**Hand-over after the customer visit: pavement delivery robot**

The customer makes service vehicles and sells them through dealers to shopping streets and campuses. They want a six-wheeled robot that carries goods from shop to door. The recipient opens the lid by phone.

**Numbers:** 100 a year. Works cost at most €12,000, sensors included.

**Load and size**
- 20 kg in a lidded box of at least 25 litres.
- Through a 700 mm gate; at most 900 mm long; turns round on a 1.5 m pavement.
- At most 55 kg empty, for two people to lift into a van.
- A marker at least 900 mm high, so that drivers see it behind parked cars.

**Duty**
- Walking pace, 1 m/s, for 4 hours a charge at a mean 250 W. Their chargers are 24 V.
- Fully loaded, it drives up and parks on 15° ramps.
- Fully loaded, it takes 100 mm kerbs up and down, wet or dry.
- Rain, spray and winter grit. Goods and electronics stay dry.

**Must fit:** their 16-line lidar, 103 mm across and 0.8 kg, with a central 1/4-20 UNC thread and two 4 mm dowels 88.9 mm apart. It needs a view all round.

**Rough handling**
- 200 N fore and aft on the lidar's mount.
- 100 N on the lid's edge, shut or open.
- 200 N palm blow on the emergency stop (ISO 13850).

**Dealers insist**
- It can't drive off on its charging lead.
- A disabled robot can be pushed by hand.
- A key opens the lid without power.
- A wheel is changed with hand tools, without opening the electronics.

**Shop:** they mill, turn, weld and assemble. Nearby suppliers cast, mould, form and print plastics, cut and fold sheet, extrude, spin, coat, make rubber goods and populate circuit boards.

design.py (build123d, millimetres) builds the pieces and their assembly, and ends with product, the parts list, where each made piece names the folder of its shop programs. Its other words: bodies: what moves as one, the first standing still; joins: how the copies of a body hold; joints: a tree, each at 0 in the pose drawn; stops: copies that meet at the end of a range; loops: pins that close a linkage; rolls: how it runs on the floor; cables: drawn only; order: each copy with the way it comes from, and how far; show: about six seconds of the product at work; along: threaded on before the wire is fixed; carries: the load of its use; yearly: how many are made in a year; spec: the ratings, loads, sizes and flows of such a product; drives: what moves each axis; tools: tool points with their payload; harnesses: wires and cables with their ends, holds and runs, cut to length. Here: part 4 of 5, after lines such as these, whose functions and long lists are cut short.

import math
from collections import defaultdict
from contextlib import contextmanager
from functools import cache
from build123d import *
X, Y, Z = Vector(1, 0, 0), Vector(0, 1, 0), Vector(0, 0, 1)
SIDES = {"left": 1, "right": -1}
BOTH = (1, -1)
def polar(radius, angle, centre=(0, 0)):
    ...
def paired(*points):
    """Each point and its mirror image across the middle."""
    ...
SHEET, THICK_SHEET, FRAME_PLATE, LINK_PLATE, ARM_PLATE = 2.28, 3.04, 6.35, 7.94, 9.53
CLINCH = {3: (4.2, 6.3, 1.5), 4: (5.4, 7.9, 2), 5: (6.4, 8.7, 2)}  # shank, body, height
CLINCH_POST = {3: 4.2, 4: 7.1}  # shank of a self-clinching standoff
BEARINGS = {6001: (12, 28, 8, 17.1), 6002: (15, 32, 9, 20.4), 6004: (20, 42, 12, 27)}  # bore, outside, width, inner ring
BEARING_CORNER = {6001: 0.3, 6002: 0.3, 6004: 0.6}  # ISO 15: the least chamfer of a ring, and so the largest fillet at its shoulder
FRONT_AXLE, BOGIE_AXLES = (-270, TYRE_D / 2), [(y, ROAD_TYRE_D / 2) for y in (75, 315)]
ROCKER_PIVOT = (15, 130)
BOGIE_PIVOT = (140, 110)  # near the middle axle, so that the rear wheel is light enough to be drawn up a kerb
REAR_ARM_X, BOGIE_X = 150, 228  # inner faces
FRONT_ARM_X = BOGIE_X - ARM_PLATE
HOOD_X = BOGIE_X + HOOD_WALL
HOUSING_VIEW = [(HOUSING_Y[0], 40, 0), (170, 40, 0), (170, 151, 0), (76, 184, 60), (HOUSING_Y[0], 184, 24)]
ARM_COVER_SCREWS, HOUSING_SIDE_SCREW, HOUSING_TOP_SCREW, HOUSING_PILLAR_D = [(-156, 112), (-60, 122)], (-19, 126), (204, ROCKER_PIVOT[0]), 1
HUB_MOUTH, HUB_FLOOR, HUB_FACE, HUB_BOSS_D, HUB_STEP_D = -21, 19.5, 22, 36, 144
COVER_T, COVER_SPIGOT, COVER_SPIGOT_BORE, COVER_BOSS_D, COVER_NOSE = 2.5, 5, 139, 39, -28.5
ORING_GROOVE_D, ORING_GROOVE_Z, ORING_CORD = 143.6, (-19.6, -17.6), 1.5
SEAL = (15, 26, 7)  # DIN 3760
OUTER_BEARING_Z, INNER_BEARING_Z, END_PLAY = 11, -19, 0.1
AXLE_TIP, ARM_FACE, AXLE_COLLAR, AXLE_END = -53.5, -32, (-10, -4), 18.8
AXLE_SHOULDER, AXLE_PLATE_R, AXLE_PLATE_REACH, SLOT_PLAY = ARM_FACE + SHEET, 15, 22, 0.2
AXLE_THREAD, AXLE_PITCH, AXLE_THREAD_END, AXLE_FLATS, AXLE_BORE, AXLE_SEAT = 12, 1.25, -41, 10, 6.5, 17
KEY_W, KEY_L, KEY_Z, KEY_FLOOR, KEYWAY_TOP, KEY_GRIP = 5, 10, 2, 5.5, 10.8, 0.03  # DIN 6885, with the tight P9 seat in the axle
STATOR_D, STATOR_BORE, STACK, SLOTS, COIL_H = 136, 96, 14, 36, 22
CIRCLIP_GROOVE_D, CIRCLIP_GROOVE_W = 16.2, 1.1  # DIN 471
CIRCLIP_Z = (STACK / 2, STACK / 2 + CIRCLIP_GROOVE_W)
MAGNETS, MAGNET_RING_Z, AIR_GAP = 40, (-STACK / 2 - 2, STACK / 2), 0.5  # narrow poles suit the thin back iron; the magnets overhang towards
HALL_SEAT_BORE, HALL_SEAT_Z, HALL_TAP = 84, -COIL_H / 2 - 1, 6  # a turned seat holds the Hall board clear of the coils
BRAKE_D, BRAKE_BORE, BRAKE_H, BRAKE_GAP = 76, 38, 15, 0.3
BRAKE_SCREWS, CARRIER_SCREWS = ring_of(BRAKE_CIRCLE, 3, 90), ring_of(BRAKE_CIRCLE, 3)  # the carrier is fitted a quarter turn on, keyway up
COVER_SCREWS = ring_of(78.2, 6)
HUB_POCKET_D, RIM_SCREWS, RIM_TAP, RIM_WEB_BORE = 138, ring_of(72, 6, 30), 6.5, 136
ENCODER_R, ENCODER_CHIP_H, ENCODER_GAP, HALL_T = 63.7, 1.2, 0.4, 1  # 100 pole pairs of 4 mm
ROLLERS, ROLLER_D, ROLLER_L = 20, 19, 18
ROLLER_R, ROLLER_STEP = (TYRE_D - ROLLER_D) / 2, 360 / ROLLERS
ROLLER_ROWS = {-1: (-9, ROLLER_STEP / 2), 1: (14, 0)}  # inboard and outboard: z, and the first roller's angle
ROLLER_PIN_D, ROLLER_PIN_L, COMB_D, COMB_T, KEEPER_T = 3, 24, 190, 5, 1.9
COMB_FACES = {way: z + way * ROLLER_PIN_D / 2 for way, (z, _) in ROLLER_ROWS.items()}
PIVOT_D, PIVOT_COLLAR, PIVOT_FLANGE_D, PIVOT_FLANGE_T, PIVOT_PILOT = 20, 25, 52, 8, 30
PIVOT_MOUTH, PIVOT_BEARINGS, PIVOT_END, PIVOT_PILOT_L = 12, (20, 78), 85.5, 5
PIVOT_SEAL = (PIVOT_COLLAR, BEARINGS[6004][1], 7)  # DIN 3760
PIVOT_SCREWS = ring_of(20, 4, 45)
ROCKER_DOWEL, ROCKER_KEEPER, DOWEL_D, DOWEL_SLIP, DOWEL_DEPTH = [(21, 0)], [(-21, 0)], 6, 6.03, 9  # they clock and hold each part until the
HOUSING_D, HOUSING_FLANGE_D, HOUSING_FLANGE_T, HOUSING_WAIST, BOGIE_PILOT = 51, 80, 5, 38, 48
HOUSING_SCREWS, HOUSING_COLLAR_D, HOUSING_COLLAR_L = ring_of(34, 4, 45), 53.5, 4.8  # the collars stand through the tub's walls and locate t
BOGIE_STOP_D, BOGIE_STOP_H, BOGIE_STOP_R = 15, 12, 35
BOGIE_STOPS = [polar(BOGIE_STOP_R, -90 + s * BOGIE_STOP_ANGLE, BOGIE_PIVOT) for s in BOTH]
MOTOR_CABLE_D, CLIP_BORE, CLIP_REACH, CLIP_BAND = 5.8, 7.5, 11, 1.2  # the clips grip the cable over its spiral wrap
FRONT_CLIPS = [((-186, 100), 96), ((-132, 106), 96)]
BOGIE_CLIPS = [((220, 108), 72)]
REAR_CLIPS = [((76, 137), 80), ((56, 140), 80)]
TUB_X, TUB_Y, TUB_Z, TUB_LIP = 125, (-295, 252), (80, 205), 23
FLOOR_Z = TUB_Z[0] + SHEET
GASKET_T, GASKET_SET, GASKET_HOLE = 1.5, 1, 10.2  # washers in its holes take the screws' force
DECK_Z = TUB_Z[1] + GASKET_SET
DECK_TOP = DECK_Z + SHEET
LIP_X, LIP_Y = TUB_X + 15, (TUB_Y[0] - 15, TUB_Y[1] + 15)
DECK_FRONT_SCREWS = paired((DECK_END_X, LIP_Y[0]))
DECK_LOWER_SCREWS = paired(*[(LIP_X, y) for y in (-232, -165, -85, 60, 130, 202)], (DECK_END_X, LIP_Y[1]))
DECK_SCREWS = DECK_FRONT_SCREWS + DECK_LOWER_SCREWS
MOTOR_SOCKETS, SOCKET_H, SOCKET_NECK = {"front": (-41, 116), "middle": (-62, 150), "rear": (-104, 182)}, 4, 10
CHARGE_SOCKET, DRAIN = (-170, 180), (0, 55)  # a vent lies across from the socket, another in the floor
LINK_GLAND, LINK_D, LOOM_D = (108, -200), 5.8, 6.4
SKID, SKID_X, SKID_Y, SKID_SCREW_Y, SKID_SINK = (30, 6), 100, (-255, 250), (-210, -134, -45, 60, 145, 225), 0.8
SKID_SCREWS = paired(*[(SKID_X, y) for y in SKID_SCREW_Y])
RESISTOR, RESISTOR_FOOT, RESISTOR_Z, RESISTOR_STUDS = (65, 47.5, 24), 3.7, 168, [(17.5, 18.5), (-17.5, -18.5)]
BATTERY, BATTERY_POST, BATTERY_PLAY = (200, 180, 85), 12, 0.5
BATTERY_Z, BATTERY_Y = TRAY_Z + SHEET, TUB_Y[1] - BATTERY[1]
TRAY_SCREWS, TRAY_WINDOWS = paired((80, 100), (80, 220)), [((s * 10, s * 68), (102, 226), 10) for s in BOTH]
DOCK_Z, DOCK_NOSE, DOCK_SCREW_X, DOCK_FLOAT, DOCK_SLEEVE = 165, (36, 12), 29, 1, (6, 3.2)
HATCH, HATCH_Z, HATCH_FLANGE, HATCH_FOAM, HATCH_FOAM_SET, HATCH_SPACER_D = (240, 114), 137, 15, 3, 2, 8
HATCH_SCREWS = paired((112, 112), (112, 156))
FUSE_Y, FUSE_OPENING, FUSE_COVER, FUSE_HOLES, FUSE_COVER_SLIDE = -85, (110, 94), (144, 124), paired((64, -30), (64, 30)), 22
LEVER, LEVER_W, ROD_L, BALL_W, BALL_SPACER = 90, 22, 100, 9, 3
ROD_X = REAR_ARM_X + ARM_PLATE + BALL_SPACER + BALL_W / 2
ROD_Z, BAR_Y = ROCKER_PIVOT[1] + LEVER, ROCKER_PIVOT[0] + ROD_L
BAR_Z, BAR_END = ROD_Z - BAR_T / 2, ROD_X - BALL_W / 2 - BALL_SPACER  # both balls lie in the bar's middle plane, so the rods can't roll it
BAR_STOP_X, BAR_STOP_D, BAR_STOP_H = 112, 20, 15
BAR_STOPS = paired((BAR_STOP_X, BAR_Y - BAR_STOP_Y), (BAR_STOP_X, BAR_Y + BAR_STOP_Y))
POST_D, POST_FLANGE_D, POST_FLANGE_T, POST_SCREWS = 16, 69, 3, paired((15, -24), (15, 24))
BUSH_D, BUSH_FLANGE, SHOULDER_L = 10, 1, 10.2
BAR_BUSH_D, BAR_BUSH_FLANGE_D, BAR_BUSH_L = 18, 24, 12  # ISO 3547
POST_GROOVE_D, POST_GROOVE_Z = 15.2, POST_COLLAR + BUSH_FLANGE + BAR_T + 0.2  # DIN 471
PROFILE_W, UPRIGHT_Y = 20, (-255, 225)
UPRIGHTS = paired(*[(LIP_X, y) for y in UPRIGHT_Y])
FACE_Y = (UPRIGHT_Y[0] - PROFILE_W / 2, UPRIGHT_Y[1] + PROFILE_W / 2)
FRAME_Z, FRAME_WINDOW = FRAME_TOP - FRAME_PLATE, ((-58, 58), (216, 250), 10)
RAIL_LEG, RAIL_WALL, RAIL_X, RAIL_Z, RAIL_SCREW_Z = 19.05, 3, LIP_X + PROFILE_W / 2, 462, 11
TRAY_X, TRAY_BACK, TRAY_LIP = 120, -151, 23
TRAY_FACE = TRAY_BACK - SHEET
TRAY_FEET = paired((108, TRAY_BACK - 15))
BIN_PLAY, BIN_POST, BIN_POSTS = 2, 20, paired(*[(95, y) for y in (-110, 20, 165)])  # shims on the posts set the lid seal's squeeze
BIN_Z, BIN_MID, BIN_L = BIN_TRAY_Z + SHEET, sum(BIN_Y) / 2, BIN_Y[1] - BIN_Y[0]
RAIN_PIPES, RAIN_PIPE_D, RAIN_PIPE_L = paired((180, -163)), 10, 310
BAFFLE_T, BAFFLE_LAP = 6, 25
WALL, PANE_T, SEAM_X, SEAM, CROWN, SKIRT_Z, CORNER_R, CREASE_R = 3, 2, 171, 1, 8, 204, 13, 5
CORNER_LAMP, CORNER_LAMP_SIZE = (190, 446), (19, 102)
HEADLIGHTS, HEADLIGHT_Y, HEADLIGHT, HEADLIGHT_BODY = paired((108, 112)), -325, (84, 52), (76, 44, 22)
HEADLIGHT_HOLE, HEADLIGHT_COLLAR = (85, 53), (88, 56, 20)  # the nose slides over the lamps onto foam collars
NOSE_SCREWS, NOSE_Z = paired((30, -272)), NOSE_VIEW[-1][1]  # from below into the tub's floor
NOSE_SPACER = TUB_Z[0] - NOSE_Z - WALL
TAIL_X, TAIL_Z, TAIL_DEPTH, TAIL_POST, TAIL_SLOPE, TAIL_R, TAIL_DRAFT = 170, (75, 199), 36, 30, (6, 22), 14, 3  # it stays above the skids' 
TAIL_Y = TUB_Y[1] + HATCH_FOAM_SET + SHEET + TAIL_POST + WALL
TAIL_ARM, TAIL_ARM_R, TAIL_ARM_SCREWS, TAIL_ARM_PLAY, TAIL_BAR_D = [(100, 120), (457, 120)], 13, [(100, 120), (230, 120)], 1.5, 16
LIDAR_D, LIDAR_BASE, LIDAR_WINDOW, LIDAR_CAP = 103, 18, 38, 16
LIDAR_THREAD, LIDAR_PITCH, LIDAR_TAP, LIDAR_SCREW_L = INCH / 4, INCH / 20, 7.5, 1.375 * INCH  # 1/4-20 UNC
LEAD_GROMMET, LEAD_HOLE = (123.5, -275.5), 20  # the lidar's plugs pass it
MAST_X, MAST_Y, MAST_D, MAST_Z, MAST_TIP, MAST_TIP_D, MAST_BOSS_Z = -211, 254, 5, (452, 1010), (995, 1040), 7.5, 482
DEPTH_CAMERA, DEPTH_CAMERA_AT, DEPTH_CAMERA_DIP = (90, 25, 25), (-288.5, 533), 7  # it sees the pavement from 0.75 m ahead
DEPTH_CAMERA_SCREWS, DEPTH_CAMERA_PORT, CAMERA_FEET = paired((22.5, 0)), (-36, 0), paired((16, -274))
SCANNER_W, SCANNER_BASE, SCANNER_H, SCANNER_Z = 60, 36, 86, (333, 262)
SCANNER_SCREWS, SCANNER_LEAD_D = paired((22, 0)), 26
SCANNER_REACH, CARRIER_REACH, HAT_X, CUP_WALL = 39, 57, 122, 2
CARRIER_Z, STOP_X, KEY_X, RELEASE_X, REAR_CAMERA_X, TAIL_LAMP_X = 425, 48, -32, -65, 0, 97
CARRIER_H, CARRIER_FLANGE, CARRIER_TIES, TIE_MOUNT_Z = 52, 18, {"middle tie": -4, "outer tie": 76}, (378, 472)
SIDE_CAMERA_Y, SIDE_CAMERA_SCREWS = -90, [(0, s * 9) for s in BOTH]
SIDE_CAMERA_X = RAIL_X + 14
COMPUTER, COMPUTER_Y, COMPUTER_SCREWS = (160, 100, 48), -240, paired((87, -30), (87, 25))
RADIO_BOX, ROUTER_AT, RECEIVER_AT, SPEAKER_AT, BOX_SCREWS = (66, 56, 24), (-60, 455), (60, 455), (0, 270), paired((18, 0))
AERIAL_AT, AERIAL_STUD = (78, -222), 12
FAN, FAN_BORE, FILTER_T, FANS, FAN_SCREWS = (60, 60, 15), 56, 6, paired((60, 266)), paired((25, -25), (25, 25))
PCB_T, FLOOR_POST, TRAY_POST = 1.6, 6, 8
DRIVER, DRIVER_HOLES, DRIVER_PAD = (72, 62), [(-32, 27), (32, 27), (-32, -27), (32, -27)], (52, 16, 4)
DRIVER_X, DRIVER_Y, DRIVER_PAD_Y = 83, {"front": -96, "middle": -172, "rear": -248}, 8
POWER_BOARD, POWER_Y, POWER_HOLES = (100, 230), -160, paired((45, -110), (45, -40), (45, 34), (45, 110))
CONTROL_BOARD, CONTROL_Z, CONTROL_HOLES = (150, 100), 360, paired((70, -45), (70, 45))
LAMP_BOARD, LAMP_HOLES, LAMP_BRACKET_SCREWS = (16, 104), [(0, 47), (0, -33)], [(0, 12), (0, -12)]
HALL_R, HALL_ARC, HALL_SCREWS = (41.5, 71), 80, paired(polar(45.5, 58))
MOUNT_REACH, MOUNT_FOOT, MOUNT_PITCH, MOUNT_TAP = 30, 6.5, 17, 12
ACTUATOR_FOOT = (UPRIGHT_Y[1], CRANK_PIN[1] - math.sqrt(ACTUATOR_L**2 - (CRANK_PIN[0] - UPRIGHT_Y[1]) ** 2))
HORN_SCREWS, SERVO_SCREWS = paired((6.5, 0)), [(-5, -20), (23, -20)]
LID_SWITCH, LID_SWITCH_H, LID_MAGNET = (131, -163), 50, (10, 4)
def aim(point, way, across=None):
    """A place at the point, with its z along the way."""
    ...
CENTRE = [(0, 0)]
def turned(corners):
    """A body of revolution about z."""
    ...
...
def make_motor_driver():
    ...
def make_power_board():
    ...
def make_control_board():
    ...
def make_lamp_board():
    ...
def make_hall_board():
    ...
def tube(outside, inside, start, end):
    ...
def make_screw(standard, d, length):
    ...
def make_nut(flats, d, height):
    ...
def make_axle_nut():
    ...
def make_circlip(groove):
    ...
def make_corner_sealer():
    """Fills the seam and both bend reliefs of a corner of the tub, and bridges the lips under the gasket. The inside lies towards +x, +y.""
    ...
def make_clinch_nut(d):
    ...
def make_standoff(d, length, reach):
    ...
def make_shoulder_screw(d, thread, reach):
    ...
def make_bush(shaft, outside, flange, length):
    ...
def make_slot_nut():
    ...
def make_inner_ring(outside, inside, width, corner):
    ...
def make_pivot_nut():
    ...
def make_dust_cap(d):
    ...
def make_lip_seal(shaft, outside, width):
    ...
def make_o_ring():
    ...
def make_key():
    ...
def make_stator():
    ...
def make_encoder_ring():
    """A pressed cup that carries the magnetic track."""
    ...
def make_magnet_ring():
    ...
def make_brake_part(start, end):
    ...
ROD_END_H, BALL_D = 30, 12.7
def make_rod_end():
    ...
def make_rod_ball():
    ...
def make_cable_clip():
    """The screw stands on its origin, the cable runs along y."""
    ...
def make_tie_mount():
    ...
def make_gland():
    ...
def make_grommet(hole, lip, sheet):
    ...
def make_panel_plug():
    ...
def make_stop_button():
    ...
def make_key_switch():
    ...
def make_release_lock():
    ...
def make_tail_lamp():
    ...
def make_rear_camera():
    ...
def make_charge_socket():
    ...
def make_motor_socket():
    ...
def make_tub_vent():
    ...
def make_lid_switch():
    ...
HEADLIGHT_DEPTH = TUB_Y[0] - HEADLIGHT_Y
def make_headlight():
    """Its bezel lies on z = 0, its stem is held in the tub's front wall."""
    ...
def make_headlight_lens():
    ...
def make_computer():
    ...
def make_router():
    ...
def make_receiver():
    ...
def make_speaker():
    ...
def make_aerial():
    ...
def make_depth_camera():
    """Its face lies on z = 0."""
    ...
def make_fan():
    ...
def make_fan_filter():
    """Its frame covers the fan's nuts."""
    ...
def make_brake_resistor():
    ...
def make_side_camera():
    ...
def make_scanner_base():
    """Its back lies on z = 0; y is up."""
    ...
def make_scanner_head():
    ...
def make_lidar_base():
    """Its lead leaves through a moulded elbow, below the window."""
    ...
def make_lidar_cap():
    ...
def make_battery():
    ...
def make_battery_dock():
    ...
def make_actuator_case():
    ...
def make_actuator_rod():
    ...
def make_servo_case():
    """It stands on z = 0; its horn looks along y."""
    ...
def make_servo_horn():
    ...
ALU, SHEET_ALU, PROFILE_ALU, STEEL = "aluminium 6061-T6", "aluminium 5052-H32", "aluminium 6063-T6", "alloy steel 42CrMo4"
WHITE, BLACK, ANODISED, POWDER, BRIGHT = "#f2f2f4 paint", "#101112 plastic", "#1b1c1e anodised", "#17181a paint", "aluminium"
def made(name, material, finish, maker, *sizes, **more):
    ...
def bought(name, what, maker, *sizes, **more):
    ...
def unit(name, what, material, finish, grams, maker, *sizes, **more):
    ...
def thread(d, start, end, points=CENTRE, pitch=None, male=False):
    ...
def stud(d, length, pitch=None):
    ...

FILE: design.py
made("Scanner bridge", SHEET_ALU, ANODISED, make_scanner_bridge)
made("Rear carrier", SHEET_ALU, ANODISED, make_rear_carrier)
made("Lamp bracket", SHEET_ALU, BRIGHT, make_lamp_bracket)
made("Upright", PROFILE_ALU, BRIGHT, make_upright)
made("Rail", PROFILE_ALU, BRIGHT, make_rail)
made("Front arm", ALU, ANODISED, make_front_arm)
made("Left rear arm", ALU, ANODISED, make_left_rear_arm)
made("Right rear arm", ALU, ANODISED, make_right_rear_arm)
made("Bogie", ALU, ANODISED, make_bogie)
made("Pivot shaft", "aluminium 7075-T6", ANODISED, make_pivot_shaft)
made("Rocker housing", ALU, ANODISED, make_rocker_housing)
made("Bogie housing", ALU, ANODISED, make_bogie_housing)
made("Bearing spacer", ALU, BRIGHT, make_bearing_spacer)
made("Rocker hub", ALU, ANODISED, make_rocker_hub)
made("Cross tube", ALU, BRIGHT, make_cross_tube)
made("Bar post", "aluminium 7075-T6", ANODISED, make_bar_post)
made("Differential bar", ALU, ANODISED, make_differential_bar)
made("Axle", STEEL, "zinc steel", make_axle)
made("Hub shell", ALU, ANODISED, make_hub_shell)
made("Hub cover", ALU, ANODISED, make_hub_cover)
made("Stator carrier", ALU, BRIGHT, make_stator_carrier)
made("Hub cap", "aluminium 3003-H14", "#d9dadb paint", make_hub_cap)
made("Axle plate", "stainless steel 420", "stainless steel", make_axle_plate)
made("Roller rim", ALU, ANODISED, make_roller_rim)
made("Roller keeper", SHEET_ALU, ANODISED, make_roller_keeper)
made("Rim ring", SHEET_ALU, ANODISED, make_rim_ring)
made("Road tyre", "rubber NR", "black rubber", make_road_tyre)
made("Motor driver", "FR4", "green", make_motor_driver)
made("Power board", "FR4", "green", make_power_board)
made("Control board", "FR4", "green", make_control_board)
made("Lamp board", "FR4", "white", make_lamp_board)
made("Hall board", "FR4", "green", make_hall_board)
made("Fuse cover", SHEET_ALU, ANODISED, make_fuse_cover)
made("Cover foam", "foam", "black rubber", make_cover_foam)
made("Rain dam", "foam", "black rubber", make_rain_dam)
made("Baffle", "foam", "black rubber", make_baffle)
made("Sheath bracket", SHEET_ALU, BRIGHT, make_sheath_bracket)
made("Headlight collar", "foam", "black rubber", make_headlight_collar)
made("Left arm cover", "PA12", POWDER, make_left_arm_cover)
made("Right arm cover", "PA12", POWDER, make_right_arm_cover)
made("Left rocker cover", "PA12", POWDER, make_left_rocker_cover)
made("Right rocker cover", "PA12", POWDER, make_right_rocker_cover)

for number, (inside, outside, width, race) in BEARINGS.items():
    bought(f"Bearing {number} inner", f"BEARING {number}", make_inner_ring, race, inside, width, BEARING_CORNER[number])
    bought(f"Bearing {number} outer", f"BEARING {number}", tube, outside, race + 0.6, 0, width)
for size in CLINCH:
    bought(f"Clinch nut M{size}", f"CLINCH M{size}", make_clinch_nut, size)
for post_length in (FLOOR_POST, TRAY_POST, BATTERY_POST):  # those in the tub's floor are plugged with sealer from below
    bought(f"Clinch standoff M3x{post_length}", f"STANDOFF M3x{post_length}", tube, CLINCH_POST[3], 3, 0, post_length)
for size, post_length in ((3, BIN_POST), (4, 15), (4, 25)):
    unit(f"Standoff M{size}x{post_length}", f"hexagon standoff M{size} x {post_length}, male and female, steel", "steel", "blackened steel", round(0.075 * size * post_length),
         make_standoff, size, post_length, 5.8, threads=stud(size, 5.8) + thread(size, post_length, post_length - 11))
unit("Tail post", f"hexagon standoff M4 x {TAIL_POST} with a 10 mm stud, steel", "steel", "blackened steel", 10, make_standoff, 4, TAIL_POST, 10, threads=stud(4, 10) + thread(4, TAIL_POST, TAIL_POST - 11))
bought("Clinch stud", "STUD M4x12", tube, 4, 0, 0, 12)
bought("Nut M4", "ISO4032 M4", make_nut, 7, 4, 3.2)
unit("Dock sleeve", "spacer sleeve 4.2 x 6 x 3.2, steel", "steel", "zinc steel", 0.4, tube, DOCK_SLEEVE[0], 4.2, 0, DOCK_SLEEVE[1])
unit("Dock washer", "large washer 4.3 x 12 x 1, DIN 9021", "steel", "zinc steel", 0.8, tube, 12, 4.3, 0, 1)
for size, flats in ((12, 17), (16, 20), (22, 27)):
    unit(f"Panel nut M{size}", f"lock nut M{size} x 1.5, nylon", "PA6", "black plastic", size // 8, make_nut, flats, size, 4, threads=thread(size, 0, 4, pitch=1.5))
unit("Axle nut", "serrated flange nut M12 x 1.25, class 8, zinc plated, DIN 6923", "steel, class 8", "zinc steel", 22.3, make_axle_nut, threads=thread(AXLE_THREAD, 0, 12, pitch=AXLE_PITCH))
for size, groove_d in ((AXLE_SEAT, CIRCLIP_GROOVE_D), (POST_D, POST_GROOVE_D)):
    unit(f"Circlip {size}", f"shaft circlip DIN 471 {size} x 1, groove {groove_d} x {CIRCLIP_GROOVE_W}", "spring steel", "blackened spring steel", 0.8, make_circlip, groove_d, flexible=True)
# The resin also fills the rest of the bore and the cross hole, where it beds the cores
unit("Axle potting", "polyurethane potting resin", "rubber PU", "black rubber", 0.1, tube, AXLE_BORE, MOTOR_CABLE_D + 0.1, AXLE_TIP + 2, AXLE_TIP + 6)
unit("Corner sealer", "polyurethane seam sealer", "rubber PU", "black rubber", 3, make_corner_sealer)
bought("Gasket washer", "ISO7089 M5", tube, 10, 5.3, 0, GASKET_SET)
unit("Hatch spacer", "spacer sleeve 4.3 x 8 x 2, steel", "steel", "zinc steel", 0.6, tube, HATCH_SPACER_D, 4.3, 0, HATCH_FOAM_SET)
unit("Nose spacer", f"spacer sleeve 4.3 x 12 x {NOSE_SPACER}, nylon", "PA6", "black plastic", 0.6, tube, 12, 4.3, 0, NOSE_SPACER)
bought("Jam nut", "ISO4035 M6", make_nut, 10, 6, 3)
bought("Tie rod", "ROD M6x60", tube, 6, 0, -60, 0)
bought("Insert M4", "INSERT M4x8", tube, 5, 4, -8, 0)
bought("Lidar dowel", "ISO2338 4x16", tube, 4, 0, 0, 16)
for dowel_length in (16, 24):
    bought(f"Dowel {DOWEL_D}x{dowel_length}", f"ISO2338 {DOWEL_D}x{dowel_length}", turned, [(0, 0), (DOWEL_D, 0, 0.6), (DOWEL_D, dowel_length, 0.6), (0, dowel_length)])
bought("Striker pin", f"ISO2338 6x{STRIKER_L}", tube, 6, 0, 0, STRIKER_L)
unit("Slot nut", "sliding nut for profile 20, slot 6, M5", "steel", "zinc steel", 2, make_slot_nut, threads=thread(5, 1, -3.3))
unit("Shoulder screw 8", "shoulder screw 8 x 10, M6, ISO 7379, 12.9", "alloy steel 12.9", "blackened steel", 11, make_shoulder_screw, 8, 6, 11, threads=stud(6, 11))
unit("Shoulder screw 6", "shoulder screw 6 x 10, M5, ISO 7379, 12.9", "alloy steel 12.9", "blackened steel", 6, make_shoulder_screw, 6, 5, 9.5, threads=stud(5, 9.5))
unit("Flanged bush", "flanged plain bush 8 x 10 x 10, flange 15, plastic", "PA6", "dark grey plastic", 0.6, make_bush, 8, BUSH_D, 15, 10)
unit("Bar bush", "wrapped flanged bush 16 x 18 x 12, flange 24, PTFE-lined bronze", "bronze", "bronze", 7, make_bush, POST_D, BAR_BUSH_D, BAR_BUSH_FLANGE_D, BAR_BUSH_L)
unit("Pivot nut", "bearing nut KM4, M20 x 1", "steel", "zinc steel", 19, make_pivot_nut, threads=thread(PIVOT_D, 0, 6, pitch=1))
unit("Bogie cap", "push-in dust cap for a 48 mm bore", "LDPE", "black plastic", 4, make_dust_cap, BOGIE_PILOT)
unit("Rocker cap", "push-in dust cap for a 30 mm bore", "LDPE", "black plastic", 2, make_dust_cap, PIVOT_PILOT)
unit("Lip seal", "rotary shaft seal 15 x 26 x 7, type A, nbr", "rubber NBR", "black rubber", 5.5, make_lip_seal, *SEAL)
unit("Pivot seal", "rotary shaft seal 25 x 42 x 7, type A, nbr", "rubber NBR", "black rubber", 13, make_lip_seal, *PIVOT_SEAL)
bought("Cover O-ring", "ORING 143x1.5", make_o_ring)
unit("Key", "parallel key 5 x 5 x 10, DIN 6885 A", "steel", "steel", 1.8, make_key)
MOTOR = f"frameless outer-rotor brushless motor 146 x 14, 24 V 100 W, 4.5 N m, {SLOTS} slots, {MAGNETS} magnets N35SH"
unit("Stator", MOTOR, "electrical steel and copper", "copper", 620, make_stator)
unit("Magnet ring", MOTOR, "steel", "steel", 225, make_magnet_ring)
unit("Encoder ring", "magnetic encoder ring 139 x 122, axial, 100 pole pairs, on a cup for bonding in", "aluminium", "#3b322c plastic", 15, make_encoder_ring)
ROLLER = f"omni wheel roller {ROLLER_D} x {ROLLER_L}, hard polyurethane on a nylon core, with its {ROLLER_PIN_D} x {ROLLER_PIN_L} hardened pin"
unit("Roller", ROLLER, "PA6", "#0d0e0f plastic", 5.5, make_roller)
unit("Roller pin", ROLLER, "stainless steel", "stainless steel", 1.3, tube, ROLLER_PIN_D, 0, *either(ROLLER_PIN_L / 2))
BRAKE = "power-off brake 5 N m, 24 V 7 W, with leads"
unit("Brake magnet", BRAKE, "steel", "zinc steel", 400, make_brake_part, 0, BRAKE_H, threads=thread(3, 0, 7, BRAKE_SCREWS))
unit("Brake armature", BRAKE, "steel", "blackened steel", 110, make_brake_part, BRAKE_H + BRAKE_GAP, HUB_FLOOR,
     threads=thread(3, HUB_FLOOR, BRAKE_H + BRAKE_GAP, BRAKE_SCREWS))
unit("Bogie stop", "spacer sleeve 6.4 x 15 x 12, aluminium", "aluminium", ANODISED, 4.7, tube, BOGIE_STOP_D, 6.4, 0, BOGIE_STOP_H)
unit("Bar stop", "spacer sleeve 5.3 x 20 x 15, aluminium", "aluminium", ANODISED, 11.8, tube, BAR_STOP_D, 5.3, 0, BAR_STOP_H)
ROD_END = "ball-jointed link head, tapped M6, eye 6, PTFE lined"
unit("Rod end", ROD_END, "steel", "zinc steel", 19.6, make_rod_end, threads=[{"male": False, "d": 6, "pitch": 1, "from": [ROD_END_H, 0, 0], "to": [ROD_END_H - 12, 0, 0]}])
unit("Rod ball", ROD_END, "bearing steel", "chrome", 5.4, make_rod_ball)
unit("Ball spacer", "spacer sleeve 6.2 x 9 x 3, steel", "steel", "zinc steel", 0.8, tube, 9, 6.2, 0, BALL_SPACER)
unit("Cable clip", "nylon P-clip 7.5 mm, 10 wide, M4, black", "PA6", "black plastic", 0.7, make_cable_clip)
unit("Tie mount", "self-adhesive cable tie mount 19 x 19", "PA6", "white plastic", 0.7, make_tie_mount)
unit("Cable gland", "cable gland M12 x 1.5 for 3 to 6.5 mm, IP68", "PA6", "black plastic", 4, make_gland, threads=stud(12, 8, 1.5))
unit("Motor socket", "sealed panel socket for M17 plugs, 12 poles, 14 A, IP67", "PA6", "black plastic", 12, make_motor_socket, threads=stud(16, SOCKET_NECK, 1.5))
unit("Tub vent", "breather and drain plug M12 x 1.5, IP66", "PA6", "black plastic", 2, make_tub_vent, threads=stud(12, 8, 1.5))
unit("Lidar grommet", "rubber grommet 20 x 16 x 6.4", "rubber EPDM", "black rubber", 1.7, make_grommet, LEAD_HOLE, LEAD_HOLE + 2.5, FRAME_PLATE)
unit("Rain pipe", f"rigid PVC tube {RAIN_PIPE_D} x 1, {RAIN_PIPE_L} long", "PVC", "black plastic", 12, tube, RAIN_PIPE_D, RAIN_PIPE_D - 2, -RAIN_PIPE_L, 0)
unit("Panel plug", "rubber hole plug 8 mm", "rubber EPDM", "#a4a5a9 plastic", 0.4, make_panel_plug)
for gutter_name, gutter_length, gutter_maker in (("Left", 1220, make_left_gutter), ("Right", 1220, make_right_gutter), ("Front", 324, make_front_gutter)):
    unit(f"{gutter_name} gutter", f"self-adhesive EPDM gutter section 13 x 9, {gutter_length} long, {gutter_name.lower()}", "rubber EPDM", "black rubber", round(0.047 * gutter_length), gutter_maker)
unit("Rear lip", "self-adhesive EPDM strip 14 x 1.5, 324 long", "rubber EPDM", "black rubber", 8, make_rear_lip)
for hand, s in SIDES.items():
    unit(f"{hand.title()} arch sealer", f"non-setting butyl sealer, {hand} leg", "rubber IIR", "black rubber", 2, make_arch_seal, s)
unit("Stop button", "emergency stop button 22 mm, one-piece, 40 mm head, twist release, two NC contacts 24 V 3 A, IP65", "PA6", "red plastic", 45, make_stop_button, threads=stud(22, 36, 1.5))
unit("Key switch", "key switch 22 mm, one-piece, two poles, three positions (tow, off, on), 24 V 10 A, IP65", "zinc", "chrome", 60, make_key_switch, threads=stud(22, 36, 1.5))
unit("Release lock", "emergency release lock M16, whose core draws out with its key, with a 0.7 m Bowden cable", "zinc", "chrome", 65, make_release_lock, threads=stud(16, 14, 1.5))
unit("Tail lamp", "red LED marker lamp 24 V 0.5 W, IP67, with leads", "PC", "#b3121a plastic", 16, make_tail_lamp, threads=stud(12, 14, 1.5))
unit("Rear camera", "720p USB camera 5 V 1 W, round, IP67, with an M8 socket in its neck", "aluminium", "black plastic", 18, make_rear_camera, threads=stud(12, 14, 1.5))
unit("Charge socket", "capped three-pole charge socket M16 (plus, minus, pilot), 30 V 10 A, IP67, with leads", "PA6", "black plastic", 14, make_charge_socket, threads=stud(16, 10, 1.5))
LAMP = "oval LED headlight 24 V 6 W, IP67, with lead"
unit("Headlight", LAMP, "aluminium", "chrome", 95, make_headlight, threads=thread(12, -HEADLIGHT_DEPTH, -HEADLIGHT_DEPTH - 9, pitch=1.5, male=True))
unit("Headlight lens", LAMP, "PC", "clear", 10, make_headlight_lens)
unit("Computer", "fanless computer 24 V 60 W with CAN, four Ethernet ports (one powered) and six USB ports", "aluminium", "#3a3d42 paint", 900, make_computer)
unit("Router", "4G router 4 W, powered over Ethernet", "aluminium", "#2f5f9e paint", 120, make_router, threads=thread(3, 0, 7, BOX_SCREWS))
unit("Receiver", "RTK satellite receiver with inertial unit, USB 5 V 1.5 W", "aluminium", "#a5281f paint", 95, make_receiver, threads=thread(3, 0, 7, BOX_SCREWS))
unit("Speaker", "boxed loudspeaker 52 mm, 8 ohm 3 W, with leads", "ABS", "black plastic", 45, make_speaker, threads=thread(3, 0, 7, BOX_SCREWS))
unit("Satellite aerial", "GNSS puck aerial with M12 stud and lead", "ASA", "white plastic", 55, make_aerial, threads=stud(12, AERIAL_STUD, 1.5))
unit("Depth camera", "stereo depth camera 90 x 25, USB 5 V 3 W", "aluminium", "#202124 paint", 75, make_depth_camera, threads=thread(3, -DEPTH_CAMERA[2], 7 - DEPTH_CAMERA[2], DEPTH_CAMERA_SCREWS))
unit("Fan", "fan 60 x 15, 24 V 1.5 W, 30 m3/h, IP55, with leads", "PBT", "black plastic", 35, make_fan)
unit("Fan filter", "air filter 60 x 60, self-adhesive frame, snap-in louvre and splash-proof mat", "ABS", "black plastic", 9, make_fan_filter)
unit("Brake resistor", "aluminium-housed resistor 8.2 ohm 100 W", "aluminium", "#c9a23a anodised", 115, make_brake_resistor)
unit("Lid switch", "reed switch M12, normally open, IP67, with leads", "PA6", "black plastic", 12, make_lid_switch, threads=stud(12, 12, 1.5))
unit("Lid magnet", "neodymium disc magnet 10 x 4", "NdFeB", "nickel", 2.4, tube, LID_MAGNET[0], 0, 0, LID_MAGNET[1])
unit("Side camera", "720p USB camera 5 V 1 W, cased, with lead", "aluminium", "black plastic", 30, make_side_camera, threads=thread(3, 0, 7, SIDE_CAMERA_SCREWS))
SCANNER = "planar time-of-flight lidar 60 x 60 x 86, 12 V 4 W, IP67, with supply and Ethernet leads"
unit("Scanner base", SCANNER, "aluminium", "#9b9d98 paint", 190, make_scanner_base, threads=thread(3, 0, 7, SCANNER_SCREWS))
unit("Scanner head", SCANNER, "PC", "#0c0c0d plastic", 60, make_scanner_head)
LIDAR = "16-line 3D lidar 103 x 72, 12 V 8 W, IP67, with supply and Ethernet leads"
unit("Lidar base", LIDAR, "aluminium", "#b4b6b9 paint", 415, make_lidar_base, threads=thread(LIDAR_THREAD, 0, LIDAR_TAP, pitch=LIDAR_PITCH))
unit("Lidar window", LIDAR, "PC", "#141a20 plastic", 320, tube, LIDAR_D - 2, 0, 0, LIDAR_WINDOW)
unit("Lidar cap", LIDAR, "aluminium", "#cfd1d4 paint", 95, make_lidar_cap)
unit("Lidar screw", "button head socket screw 1/4-20 UNC x 1 3/8, ASME B18.3", "alloy steel", "black zinc steel", 8.5, make_screw, "ASME B18.3", LIDAR_THREAD, LIDAR_SCREW_L,
     threads=stud(LIDAR_THREAD, LIDAR_SCREW_L, LIDAR_PITCH))
unit("Mast", f"pultruded glass-fibre rod {MAST_D} x {MAST_Z[1] - MAST_Z[0]}", "glass fibre", "black plastic", 21, tube, MAST_D, 0, *MAST_Z)
unit("Battery", "lithium-ion battery 7S14P 18650, 25.2 V 48 Ah, with protection board, thermistor and 80 A fuse", "ABS", "#23407a plastic", 5400, make_battery)
unit("Battery dock", "blind-mating battery connector, two poles, 100 A, with leads", "PBT", "#d9a400 plastic", 45, make_battery_dock)
# Its clutch gives way to 17 N at the lid's edge, so a hand can shut the lid or, once it is unlatched, lift it
ACTUATOR = "electric linear actuator 24 V 10 W, 150 N, 10 mm/s, stroke 50, self-locking, with 250 N slip clutch, position potentiometer and end switches, IP65"
unit("Actuator case", ACTUATOR, "aluminium", BRIGHT, 140, make_actuator_case)
unit("Actuator rod", ACTUATOR, "stainless steel", "chrome", 25, make_actuator_rod)
SERVO = "servo 5 V, 1.4 N m, metal gears, IP67, with position output and lead"
unit("Latch servo", SERVO, "PA6", "black plastic", 54, make_servo_case, threads=thread(3, 0, 7, SERVO_SCREWS))
unit("Latch horn", SERVO, "aluminium", BRIGHT, 3, make_servo_horn, threads=thread(3, 0, 3, HORN_SCREWS))

# ---- Putting it together: each copy gets its place, its body, its joins and its step
# Rocker housings, tail arms, headlight stems, bar post, scanners and all that stands within the rain dam are bedded in non-setting sealer where they pass a wall
PLACES, BODIES, JOINS, ORDER, FITTED = defaultdict(list), defaultdict(list, chassis=[]), [], [], {}
benches = [ORDER]
HOME = Location()
SCREW_NAMES = {"ISO7380": "Button screw", "ISO4762": "Cap screw", "ISO10642": "Countersunk screw"}


def copy_of(piece, place, body="chassis"):
    PLACES[piece].append(place)
    name = f"{piece}-{len(PLACES[piece])}"
    BODIES[body].append(name)
    return name


def step(names, way=None, travel=40, **more):
    benches[-1].append({"put": list(names), **({"from": way, "travel": travel} if way is not None and "path" not in more else {}), **more})


def fit_all(piece, places, way=None, travel=40, body="chassis", join=None, **more):
    """Puts copies of a piece in one step. join: how, and to which copies."""
    names = [copy_of(piece, place, body) for place in places]
    step(names, way, travel, **more)
    JOINS.extend([name, other, join[0]] for name in names for other in (join[1:] if join else ()))
    return names


def fit(piece, place, *args, **more):
    return fit_all(piece, [place], *args, **more)[0]


@contextmanager
def aside(name, way=None, travel=40, **more):
    """A sub-assembly: built on a bench of its own, then put in as one."""
    benches.append([])
    yield
    steps = benches.pop()
    benches[-1].append({"group": name, "steps": steps})
    step([f"@{name}"], way, travel, **more)


def stand(piece, points, way, travel=25, across=None, **more):
    """Copies that stand on points of a face and come in square to it."""
    return fit_all(piece, [aim(point, way, across) for point in points], way, travel, **more)


def screws(d, length, points, way, standard="ISO7380", body="chassis", **way_in):
    piece = bought(f"{SCREW_NAMES[standard]} M{d}x{length}", f"{standard} M{d}x{length}", make_screw, standard, d, length, finish="black zinc steel")
    return stand(piece, points, way, body=body, **{"travel": length + 2, **way_in})


def clinch(points, way, sheet, d=4):
    stand(f"Clinch nut M{d}", points, way, 6, join=("press", sheet))


def posts(length, points, way, sheet):
    fit_all(f"Clinch standoff M3x{length}", [aim(point, way) for point in points], -way, length + 2, join=("press", sheet))


def panel_units(piece, d, points, way, sheet=SHEET, across=None):
    names = stand(piece, points, way, 40, across)
    stand(f"Panel nut M{d}", [point - way * sheet for point in points], -way, 40 if d == 22 else 14, across)
    return names


def bearing(number, place, way, travel, inner_body, outer_body, housing):
    inner, outer = copy_of(f"Bearing {number} inner", place, inner_body), copy_of(f"Bearing {number} outer", place, outer_body)
    step([inner, outer], way, travel)
    JOINS.append([outer, housing, "press"])
    return inner


def at_x(x, points):
    return [Vector(x, u, v) for u, v in points]


def at_y(y, points):
    return [Vector(u, y, v) for u, v in points]


def at_z(z, points, place=HOME):
    return [(place * Pos(u, v, z)).position for u, v in points]


def arm_place(side, x, at, thickness=ARM_PLATE):
    """A plate drawn in side view, its inner face x from the middle."""
    return aim((min(side * x, side * (x + thickness)), *at), X, Y)


def fit_tub():
    tub = fit("Tub", HOME)
    corners = [(-TUB_X, TUB_Y[0]), (TUB_X, TUB_Y[0]), (TUB_X, TUB_Y[1]), (-TUB_X, TUB_Y[1])]
    fit_all("Corner sealer", [Pos(at) * Rot(0, 0, 90 * k) for k, at in enumerate(corners)], join=("glue", tub), in_place="poured")
    clinch(at_y(TUB_Y[1] - SHEET, HATCH_SCREWS), -Y, tub)
    clinch(at_z(TUB_Z[1] - SHEET, DECK_FRONT_SCREWS), -Z, tub)
    posts(FLOOR_POST, at_z(TUB_Z[0], FLOOR_POSTS), Z, tub)
    posts(BATTERY_POST, at_z(TUB_Z[0], TALL_POSTS), Z, tub)
    clinch(at_z(FLOOR_Z, SKID_SCREWS + NOSE_SCREWS), Z, tub)
    fit_all("Clinch stud", [RESISTOR_PLACE * Pos(*at, -SHEET) for at in RESISTOR_STUDS], -Y, 14, join=("press", tub))
    for hand, s in SIDES.items():
        clinch(at_x(s * (TUB_X - SHEET), about(ROCKER_PIVOT, HOUSING_SCREWS) + TAIL_ARM_SCREWS), X * -s, tub, 5)
        sockets = panel_units("Motor socket", 16, at_x(s * TUB_X, MOTOR_SOCKETS.values()), X * s)
        FITTED.update({f"{hand} {wheel} socket": name for wheel, name in zip(MOTOR_SOCKETS, sockets)})
    panel_units("Charge socket", 16, at_x(TUB_X, [CHARGE_SOCKET]), X)
    panel_units("Tub vent", 12, at_x(-TUB_X, [CHARGE_SOCKET]), -X)
    panel_units("Tub vent", 12, at_z(TUB_Z[0], [DRAIN]), -Z)
    fit_all("Skid", [Pos(s * SKID_X, 0, TUB_Z[0] - SKID[1]) for s in BOTH], -Z)
    screws(4, 10, at_z(TUB_Z[0] - SKID[1] + SKID_SINK, SKID_SCREWS), -Z, "ISO10642")
    for s in BOTH:  # before the rockers hide their screws
        fit("Tail arm", arm_place(s, TUB_X, (0, 0), FRAME_PLATE), X * s)
        screws(5, 16, at_x(s * (TUB_X + FRAME_PLATE), TAIL_ARM_SCREWS), X * s)
    fit("Cross tube", aim((0, *ROCKER_PIVOT), X), Z, 120)

def fit_cartridge(housing_piece, place, way, housing_body, shaft_body):
    """Bearings, spacer and seal go into the housing, which is packed with grease. The shaft is a slip fit; its nut clamps the inner rings."""
    housing = fit(housing_piece, place, body=housing_body)
    bearing(6004, place * Pos(0, 0, NEAR), -way, 25, shaft_body, housing_body, housing)
    fit("Pivot seal", place * Pos(0, 0, PIVOT_MOUTH + 0.5), -way, 10, housing_body, ("press", housing))
    fit("Bearing spacer", place, way, 62, shaft_body)
    bearing(6004, place * Pos(0, 0, FAR - WIDTH_6004), way, 20, shaft_body, housing_body, housing)
    return housing


def screw_clips(names, places, body):
    way = places[0].z_axis.direction
    for name, clip, place in zip(names, fit_all("Cable clip", places, way, 10, body), places):
        FITTED[name] = {"by": clip, "at": at_z(CLIP_BORE / 2 + CLIP_BAND, [(CLIP_REACH, 0)], place)[0], "along": place.y_axis.direction}
    screws(4, 8, [at_z(2 * CLIP_BAND, CENTRE, place)[0] for place in places], way, body=body)


def fit_clips(names, side, x, way, length, clips, body):
    """Cable clips on standoffs, on the arm's face at x."""
    feet = at_x(side * x, [at for at, _ in clips])
    stand(f"Standoff M4x{length}", feet, way, 8, body=body)
    screw_clips(names, [aim(foot + way * length, way, (0, *polar(1, angle))) for foot, (_, angle) in zip(feet, clips)], body)


def fit_suspension(hand, s):
    out, rocker, bogie = X * s, f"{hand} rocker", f"{hand} bogie"
    flange_x, arm_face = REAR_ARM_X - PIVOT_FLANGE_T, REAR_ARM_X + ARM_PLATE
    dowel, keeper = about(ROCKER_PIVOT, ROCKER_DOWEL), about(ROCKER_PIVOT, ROCKER_KEEPER)
    place = aim((s * flange_x, *ROCKER_PIVOT), -out, Y)
    with aside(f"{hand} rocker pivot", out, 80):
        fit_cartridge("Rocker housing", place, -out, "chassis", rocker)
        fit("Pivot shaft", place, out, 80, rocker)
        fit("Pivot nut", place * Pos(0, 0, FAR), -out, 10, rocker)
    screws(5, 10, at_x(s * (TUB_X + HOUSING_FLANGE_T), about(ROCKER_PIVOT, HOUSING_SCREWS)), out, "ISO4762")

    place = aim((s * REAR_ARM_X, *BOGIE_PIVOT), out, Y * s)
    with aside(f"{hand} rear arm", out, 30):
        arm = fit(f"{hand.title()} rear arm", aim((s * REAR_ARM_X, *ROCKER_PIVOT), X, Y), body=rocker)
        stand("Dowel 6x24", at_x(s * (REAR_ARM_X - 7), dowel), out, body=rocker, join=("press", arm))
        fit("Pivot shaft", place, -out, 90, rocker)
        screws(6, 16, at_z(ARM_PLATE, PIVOT_SCREWS, place), out, "ISO10642", rocker)
        FITTED[f"{bogie} stops"] = stand("Bogie stop", at_x(s * arm_face, BOGIE_STOPS), out, body=rocker)
        screws(6, 20, at_x(s * (arm_face + BOGIE_STOP_H), BOGIE_STOPS), out, body=rocker)
        for wheel, length, clip in zip(("middle", "rear"), (15, 25), REAR_CLIPS):
            fit_clips([f"{hand} {wheel} clip 2"], s, arm_face, out, length, [clip], rocker)
    screws(4, 16, at_x(s * arm_face, keeper), out, "ISO10642", rocker)
    with aside(bogie, out, 80):
        FITTED[f"{bogie} housing"] = fit_cartridge("Bogie housing", place, out, bogie, rocker)
        fit("Bogie", arm_place(s, BOGIE_X, BOGIE_PIVOT), out, 10, bogie)
        screws(5, 16, at_z(FAR + ARM_PLATE, HOUSING_SCREWS, place), out, body=bogie)
        fit_clips([f"{hand} rear clip 1"], s, BOGIE_X, -out, 25, BOGIE_CLIPS, bogie)
        screw_clips([f"{hand} middle clip 1"], [place * aim(HOUSING_CLIP, -Y, -Z)], bogie)  # under the housing, within the rim of its flange
    fit("Pivot nut", place * Pos(0, 0, FAR), out, 15, rocker)
    fit("Bogie cap", place * Pos(0, 0, FAR + ARM_PLATE), out, 10, bogie, ("press", f"Bogie-{len(PLACES['Bogie'])}"))

    with aside(f"{hand} front arm", out, 20):
        arm = fit("Front arm", arm_place(s, FRONT_ARM_X, ROCKER_PIVOT), body=rocker)
        stand("Dowel 6x16", at_x(s * BOGIE_X, dowel), -out, body=rocker, join=("press", arm))
        fit("Rocker hub", aim((s * arm_face, *ROCKER_PIVOT), out, Y), -out, 20, rocker)
        screws(4, 16, at_x(s * BOGIE_X, keeper), out, body=rocker)
        stand("Rocker cap", at_x(s * BOGIE_X, [ROCKER_PIVOT]), out, body=rocker, join=("press", arm))
        fit_clips([f"{hand} front clip 1", f"{hand} front clip 2"], s, FRONT_ARM_X, -out, 15, FRONT_CLIPS, rocker)
    screws(6, 85, at_x(s * BOGIE_X, about(ROCKER_PIVOT, PIVOT_SCREWS)), out, "ISO4762", rocker)


# Each wheel: the arm that carries it, the arm's outer face, and the axle
WHEELS = {"front": ("rocker", BOGIE_X, FRONT_AXLE), "middle": ("bogie", BOGIE_X + ARM_PLATE, BOGIE_AXLES[0]), "rear": ("bogie", BOGIE_X + ARM_PLATE, BOGIE_AXLES[1])}
EACH_WHEEL = [(hand, s, wheel) for hand, s in SIDES.items() for wheel in WHEELS]


def wheel_place(s, wheel):
    _, x, axle = WHEELS[wheel]
    return aim((s * (x - ARM_FACE), *axle), X * s, Y * s)


ROLLER_PLACES = {}


def fit_rollers(place, rotor):
    """Builds an omni wheel's rim, and gives its rollers."""
    rollers, rim = [], fit("Roller rim", place, body=rotor)
    for way, (z, start) in ROLLER_ROWS.items():
        out, face = place.z_axis.direction * way, COMB_FACES[way] + way * KEEPER_T
        for k in range(ROLLERS):
            body, seat = f"{rotor} roller {len(rollers) + 1}", place * Rot(0, 0, start + k * ROLLER_STEP) * aim((ROLLER_R, 0, z), Y)
            ROLLER_PLACES[body] = (rotor, seat)
            rollers.append(copy_of("Roller", seat, body))
            pin = copy_of("Roller pin", seat, rotor)
            step([pin, rollers[-1]], out, 25)
            JOINS.append([pin, rim, "press"])
        fit("Roller keeper", place * Pos(0, 0, min(face, COMB_FACES[way])) * Rot(0, 0, start), out, 20, rotor)
        screws(3, 6, at_z(face, keeper_screws(start), place), out, body=rotor)
    return rollers


def fit_wheel(hand, s, wheel):
    out, place, arm, rotor = X * s, wheel_place(s, wheel), f"{hand} {WHEELS[wheel][0]}", f"{hand} {wheel} wheel"
    along = lambda z: place * Pos(0, 0, z)
    plate = aim(along(ARM_FACE).position, out, -Y if wheel == "rear" else Y)
    with aside(rotor, -Z, 40):
        axle = fit("Axle", place, body=arm)
        fit("Key", place * aim((0, KEY_FLOOR, KEY_Z), Y, Z), Z, 10, arm, ("press", axle))
        carrier = fit("Stator carrier", place * Rot(0, 0, 90), out, 30, arm, ("press", axle))
        fit(f"Circlip {AXLE_SEAT}", along(CIRCLIP_Z[0]), out, 15, arm, ("snap", axle))
        fit("Stator", place, out, 30, arm, ("glue", carrier))
        fit("Hall board", along(HALL_SEAT_Z) * Rot(0, 180, 0), -out, 10, arm)
        screws(3, 6, at_z(HALL_SEAT_Z - HALL_T, HALL_SCREWS, place), -out, body=arm)
        fit("Brake magnet", place, out, 25, arm)
        screws(3, 8, at_z(AXLE_COLLAR[1], BRAKE_SCREWS, place), -out, body=arm)
        fit("Axle potting", place, body=arm, join=("glue", axle), in_place="poured")
        with aside(f"{rotor} shell", out, 45):
            shell = fit("Hub shell", place, body=rotor)
            rings = [bearing(6001, along(OUTER_BEARING_Z), -out, 45, arm, rotor, shell)]
            fit("Magnet ring", place, -out, 35, rotor, ("glue", shell))
            fit("Brake armature", place, -out, 45, rotor)
            screws(3, 6, at_z(HUB_FACE, BRAKE_SCREWS, place), out, body=rotor)
        with aside(f"{rotor} cover", -out, 45):
            cover = fit("Hub cover", place, body=rotor)
            rings.append(bearing(6002, along(INNER_BEARING_Z), out, 15, arm, rotor, cover))
            fit("Lip seal", along(COVER_NOSE + 0.5), -out, 10, rotor, ("press", cover))
            fit("Encoder ring", place, out, 15, rotor, ("glue", cover))
            fit("Cover O-ring", along(sum(ORING_GROOVE_Z) / 2), out, 10, rotor, ("snap", cover))  # stretched over the spigot into its groove
        screws(3, 8, at_z(HUB_MOUTH - COVER_T, COVER_SCREWS, place), -out, body=rotor)
        JOINS.extend([ring, axle, "glue"] for ring in rings)  # no nut clamps them: the compound keeps them from fretting, and yields to a puller
        if wheel == "front":
            with aside(f"{rotor} rim", out, 50):
                FITTED[f"{rotor} tread"] = fit_rollers(place, rotor)
        else:
            FITTED[f"{rotor} tread"] = fit_all("Road tyre", [place], out, 50, rotor, ("press", shell))
            fit("Rim ring", along(HUB_FACE), out, 10, rotor)
        screws(3, 8, at_z(HUB_FACE + SHEET, RIM_SCREWS, place), out, body=rotor)
        fit("Hub cap", along(HUB_FACE), out, 10, rotor, ("glue", shell))
        fit("Axle plate", plate, -out, 30, arm)
        stand("Axle nut", at_z(-ARM_PLATE, CENTRE, plate), -out, 13, body=arm)  # 40 N m, once the wheel is in its dropout
    FITTED[f"{rotor} screw"] = screws(4, 12, at_z(-ARM_PLATE, [(AXLE_PLATE_REACH, 0)], plate), -out, body=arm)[0]


def fit_covers(hand, s):
    rocker = f"{hand} rocker"
    fit(f"{hand.title()} rocker cover", HOME, Z, 110, rocker)
    screws(4, 35, at_z(HOUSING_VIEW[-1][1], [(s * HOUSING_TOP_SCREW[0], HOUSING_TOP_SCREW[1])]), Z, body=rocker)
    fit(f"{hand.title()} arm cover", HOME, Z, 80, rocker)
    screws(4, 10, at_x(s * HOOD_X, ARM_COVER_SCREWS + [HOUSING_SIDE_SCREW]), X * s, body=rocker)


TAIL_PLACE = aim((0, TAIL_Y, 0), Y, -X)
DOCK_PLACE = aim((0, BATTERY_Y - SHEET, DOCK_Z), -Y, X)


def fit_tub_contents():
    drivers = [driver_place(s, wheel) for _, s, wheel in EACH_WHEEL]
    fit_all("Thermal pad", [place * Pos(0, DRIVER_PAD_Y, SHEET - FLOOR_POST) for place in drivers], Z, 130, join=("glue", "Tub-1"))  # self-adhesive
    fit_all("Motor driver", drivers, Z, 130)
    fit("Power board", POWER_PLACE, Z, 130)
    screws(3, 6, [p for place in drivers for p in at_z(PCB_T, DRIVER_HOLES, place)] + at_z(PCB_T, POWER_HOLES, POWER_PLACE), Z, travel=130)
    fit("Brake resistor", RESISTOR_PLACE, path=[Y * 12, Z * 70])
    stand("Nut M4", at_z(RESISTOR_FOOT, RESISTOR_STUDS, RESISTOR_PLACE), Y, across=X)
    with aside("battery tray", Z, 120):
        tray = fit("Battery tray", HOME)
        fit_all("Clinch stud", [DOCK_PLACE * Pos(s * DOCK_SCREW_X, 0, -SHEET) for s in BOTH], Y, 14, join=("press", tray))
        fit("Battery dock", DOCK_PLACE, -Y, 20)
        for piece, z in (("Dock sleeve", 0), ("Dock washer", DOCK_SLEEVE[1]), ("Nut M4", DOCK_SLEEVE[1] + 1)):
            stand(piece, at_z(z, paired((DOCK_SCREW_X, 0)), DOCK_PLACE), -Y, across=Z)
    screws(3, 8, at_z(BATTERY_Z, TRAY_SCREWS), Z, "ISO10642", travel=130)


def fit_nose():
    for hand, at in zip(SIDES, at_y(HEADLIGHT_Y, HEADLIGHTS)):
        place = aim(at, -Y, X)
        with aside(f"{hand} headlight", -Y, 50):
            lamp = copy_of("Headlight", place)
            step([lamp, copy_of("Headlight lens", place * Pos(0, 0, 3))])
            fit("Headlight collar", place * Pos(0, 0, -HEADLIGHT_COLLAR[2]), Y, 45, join=("glue", lamp))  # self-adhesive
    FITTED["headlight nuts"] = stand("Panel nut M12", at_y(TUB_Y[0] + SHEET, HEADLIGHTS), Y, across=Z, path=[Y * 12, Z * 110])
    stand("Nose spacer", at_z(TUB_Z[0], NOSE_SCREWS), -Z, join=("glue", "Tub-1"))  # they stay put while the nose slides under them
    fit("Nose", HOME, -Y, 90)
    screws(4, 14, at_z(NOSE_Z, NOSE_SCREWS), -Z)


def fit_tail():
    fit("Battery", Pos(0, BATTERY_Y + BATTERY[1] / 2, BATTERY_Z), Y, 210)
    with aside("hatch", Y, 30):
        hatch = fit("Hatch", aim((0, TUB_Y[1] + HATCH_FOAM_SET, HATCH_Z), Y, -X))
        fit("Hatch foam", aim((0, TUB_Y[1] + HATCH_FOAM_SET, HATCH_Z), -Y, X), -Y, 10, join=("glue", hatch))
        stand("Hatch spacer", at_y(TUB_Y[1] + HATCH_FOAM_SET, HATCH_SCREWS), -Y, join=("glue", hatch))
    stand("Tail post", at_y(TAIL_Y - WALL - TAIL_POST, HATCH_SCREWS), Y)
    fit("Tail", TAIL_PLACE, Y, 50)
    screws(4, 10, at_y(TAIL_Y, HATCH_SCREWS), Y)
    fit("Tail bar", aim((0, *TAIL_ARM[1]), X), Y)
    for s in BOTH:
        screws(6, 20, at_x(s * (TUB_X + FRAME_PLATE), TAIL_ARM[1:]), X * s)


def fit_deck():
    fit("Deck gasket", Pos(0, 0, TUB_Z[1]), Z, 50, join=("glue", "Tub-1"))  # self-adhesive
    stand("Gasket washer", at_z(TUB_Z[1], DECK_SCREWS), Z, join=("glue", "Tub-1"))  # none drops onto the boards when the body is lifted
    with aside("deck", Z, 50):
        deck = fit("Deck", Pos(0, 0, DECK_Z))
        for d, points in ((3, BIN_POSTS), (4, DECK_NUTS), (5, BAR_STOPS)):
            clinch(at_z(DECK_Z, points), -Z, deck, d)
        clinch(at_z(DECK_TOP, DECK_LOWER_SCREWS), Z, deck)
        panel_units("Cable gland", 12, at_z(DECK_TOP, [LINK_GLAND]), Z)
    screws(4, 8, at_z(TUB_Z[1] - SHEET, DECK_LOWER_SCREWS), -Z)
    screws(4, 8, at_z(DECK_TOP, DECK_FRONT_SCREWS), Z)
    FITTED["bar stops"] = stand("Bar stop", at_z(DECK_TOP, BAR_STOPS), Z)
    screws(5, 20, at_z(DECK_TOP + BAR_STOP_H, BAR_STOPS), Z)


def fit_differential():
    post = Pos(0, BAR_Y, DECK_TOP)
    fit("Bar post", post, Z)
    screws(4, 8, at_z(POST_FLANGE_T, POST_SCREWS, post), Z)
    with aside("differential bar", Z):
        bar = fit("Differential bar", Pos(0, BAR_Y, BAR_Z), body="bar")
        stand("Bar bush", at_z(BAR_Z, [(0, BAR_Y)]), -Z, body="bar", join=("press", bar))
    fit(f"Circlip {POST_D}", post * Pos(0, 0, POST_GROOVE_Z), Z, 10, join=("snap", "Bar post-1"))
    for hand, s in SIDES.items():
        out, rod = X * s, f"{hand} rod"
        ends = ((Vector(s * ROD_X, ROCKER_PIVOT[0], ROD_Z), Y, f"{hand} rocker"), (Vector(s * ROD_X, BAR_Y, ROD_Z), -Y, "bar"))
        for centre, _, body in ends:
            stand("Ball spacer", [centre - out * (BALL_W / 2 + BALL_SPACER)], out, body=body)
        with aside(rod, out):
            fit("Tie rod", aim((s * ROD_X, BAR_Y - ROD_L / 2 + 30, ROD_Z), Y), body=rod)
            for centre, shank, body in ends:
                fit("Jam nut", aim(centre + shank * ROD_END_H, shank), -shank, 16, rod)
                step([copy_of("Rod end", aim(centre, out, shank), rod), copy_of("Rod ball", aim(centre, out, shank), body)], -shank, 14)
        for centre, _, body in ends:
            screws(6, 25, [centre + out * (BALL_W / 2)], out, "ISO4762", body)


def slot_nuts(points, way):
    """They slide down an upright's slot from its top."""
    for point in sorted(points, key=lambda p: p.Z):
        fit("Slot nut", aim(point - way * 1.8, way, Z), Z, FRAME_Z + 10 - point.Z)


def on_tray(at, off=0):
    return aim((at[0], TRAY_FACE - off, at[1]), -Y, X)


CONTROL_PLACE = on_tray((0, CONTROL_Z), TRAY_POST - SHEET)
COMPUTER_PLACE = Pos(0, COMPUTER_Y, DECK_TOP)
SCANNER_PLACES = [aim((0, y, z + SCANNER_BASE / 2), Y * s, X * -s) for y, z, s in zip(FACE_Y, SCANNER_Z, (-1, 1))]
CARRIER_Y = FACE_Y[1] + CARRIER_REACH


def fit_frame():
    with aside("electronics tray", Z):
        tray = fit("Electronics tray", HOME)
        clinch(at_z(FRAME_Z - SHEET, TRAY_FEET), -Z, tray)
        posts(TRAY_POST, at_y(TRAY_BACK, about((0, CONTROL_Z), CONTROL_HOLES)), -Y, tray)
        clinch(at_y(TRAY_BACK, FAN_NUTS), Y, tray, 3)
        fit_all("Fan", [on_tray(at) for at in FANS], -Y)
        screws(3, 20, at_y(TRAY_FACE - FAN[2], FAN_NUTS), -Y)
        stand("Fan filter", at_y(TRAY_BACK, FANS), Y, across=X, join=("glue", tray))  # their mats are changed with the bin out
        fit_all("Baffle", [aim((0, TRAY_BACK + BAFFLE_T, 0), -Y, X), aim((0, TRAY_BACK, 0), Y, -X)], Y, join=("glue", tray))  # self-adhesive
        fit("Control board", CONTROL_PLACE, -Y)
        screws(3, 6, at_z(PCB_T, CONTROL_HOLES, CONTROL_PLACE), -Y)
        for piece, at in (("Router", ROUTER_AT), ("Receiver", RECEIVER_AT), ("Speaker", SPEAKER_AT)):
            fit(piece, on_tray(at), -Y)
            screws(3, 8, at_y(TRAY_BACK, about(at, BOX_SCREWS)), Y)
    screws(4, 8, at_z(DECK_TOP + SHEET, TRAY_FEET), Z)
    fit("Computer", COMPUTER_PLACE, Z)
    screws(4, 8, at_z(2, COMPUTER_SCREWS, COMPUTER_PLACE), Z)
    stand("Upright", at_z(DECK_TOP, UPRIGHTS), Z, across=X)
    screws(5, 16, at_z(DECK_Z, UPRIGHTS), -Z, travel=22)

    for place in SCANNER_PLACES:
        way = place.z_axis.direction
        slot_nuts(at_z(0, paired((LIP_X, 0)), place), way)
        fit("Scanner bridge", place, way)
        screws(5, 8, at_z(SHEET, paired((LIP_X, 0)), place), way)
    slot_nuts(at_y(FACE_Y[1], paired((LIP_X, CARRIER_Z))), Y)
    with aside("rear carrier", Y):
        fit("Rear carrier", aim((0, FACE_Y[1], CARRIER_Z), Y, X))
        for piece, d, xs in (("Stop button", 22, [STOP_X]), ("Key switch", 22, [KEY_X]), ("Release lock", 16, [RELEASE_X]), ("Rear camera", 12, [REAR_CAMERA_X]),
                             ("Tail lamp", 12, (TAIL_LAMP_X, -TAIL_LAMP_X))):
            panel_units(piece, d, at_y(CARRIER_Y, [(x, CARRIER_Z) for x in xs]), Y, across=X)
    screws(5, 8, at_y(FACE_Y[1] + SHEET, paired((LIP_X, CARRIER_Z))), Y)

    for hand, s in SIDES.items():
        out, place = X * s, aim((s * LIP_X, FACE_Y[0], CORNER_LAMP[1]), -Y, X)
        slot_nuts(at_z(0, LAMP_BRACKET_SCREWS, place), -Y)
        with aside(f"{hand} corner lamp", -Y):
            bracket = fit("Lamp bracket", place if s > 0 else place * Pos(0, 0, SHEET) * Rot(0, 180, 0))
            board = place * Pos(s * LAMP_REACH, 0, TRAY_POST)
            posts(TRAY_POST, at_z(-TRAY_POST, LAMP_HOLES, board), -Y, bracket)
            fit("Lamp board", board, -Y)
            screws(3, 6, at_z(PCB_T, LAMP_HOLES, board), -Y)
        screws(5, 8, at_z(SHEET, LAMP_BRACKET_SCREWS, place), -Y)
        rail_screws = [(y, RAIL_Z + RAIL_SCREW_Z) for y in UPRIGHT_Y]
        slot_nuts(at_x(s * RAIL_X, rail_screws), out)
        with aside(f"{hand} rail", out):
            fit("Rail", aim((s * RAIL_X, RAIL_MID, RAIL_Z), Z, out))
            camera = aim((s * SIDE_CAMERA_X, SIDE_CAMERA_Y, RAIL_Z), -Z, out)
            fit("Side camera", camera, -Z)
            screws(3, 8, at_z(-RAIL_WALL, SIDE_CAMERA_SCREWS, camera), Z)
        screws(5, 8, at_x(s * (RAIL_X + RAIL_WALL), rail_screws), out)
    for k, (x, y) in enumerate(UPRIGHTS, 1):
        way = X * math.copysign(1, x) if y < 0 else Y
        seat = Vector(x, y, TIE_MOUNT_Z[y > 0]) + way * (PROFILE_W / 2)
        mount = fit("Tie mount", aim(seat, way, Z), way, 10, join=("glue", f"Upright-{k}"))
        FITTED[f"upright tie {k}"] = {"tie": mount, "at": seat + way * (6 if y < 0 else 9), "along": Y if y < 0 else X * math.copysign(1, x)}
    face, feet = LIP_X - PROFILE_W / 2, about(ACTUATOR_FOOT, [(0, s * MOUNT_PITCH) for s in BOTH])
    slot_nuts(at_x(face, feet), -X)
    fit("Actuator mount", aim((face, ACTUATOR_FOOT[0] - ARM_PLATE / 2, ACTUATOR_FOOT[1]), Y, -X), -X)
    screws(5, 12, at_x(face - MOUNT_FOOT, feet), -X, "ISO4762")
    stand(f"Standoff M3x{BIN_POST}", at_z(DECK_TOP, BIN_POSTS), Z)
    fit("Bin tray", HOME, Z, 60)
    screws(3, 8, at_z(BIN_Z, BIN_POSTS), Z, "ISO10642")


def fit_fuse_cover():
    place = Pos(0, FUSE_Y, DECK_TOP + HATCH_FOAM_SET)
    with aside("fuse cover", path=[Z * 2, Y * FUSE_COVER_SLIDE, Z * 320]):
        cover = fit("Fuse cover", place)
        fit("Cover foam", place * Pos(0, 0, -HATCH_FOAM), -Z, 10, join=("glue", cover))
        stand("Hatch spacer", at_z(0, FUSE_HOLES, place), -Z, join=("glue", cover))
    screws(4, 10, at_z(SHEET, FUSE_HOLES, place), Z)
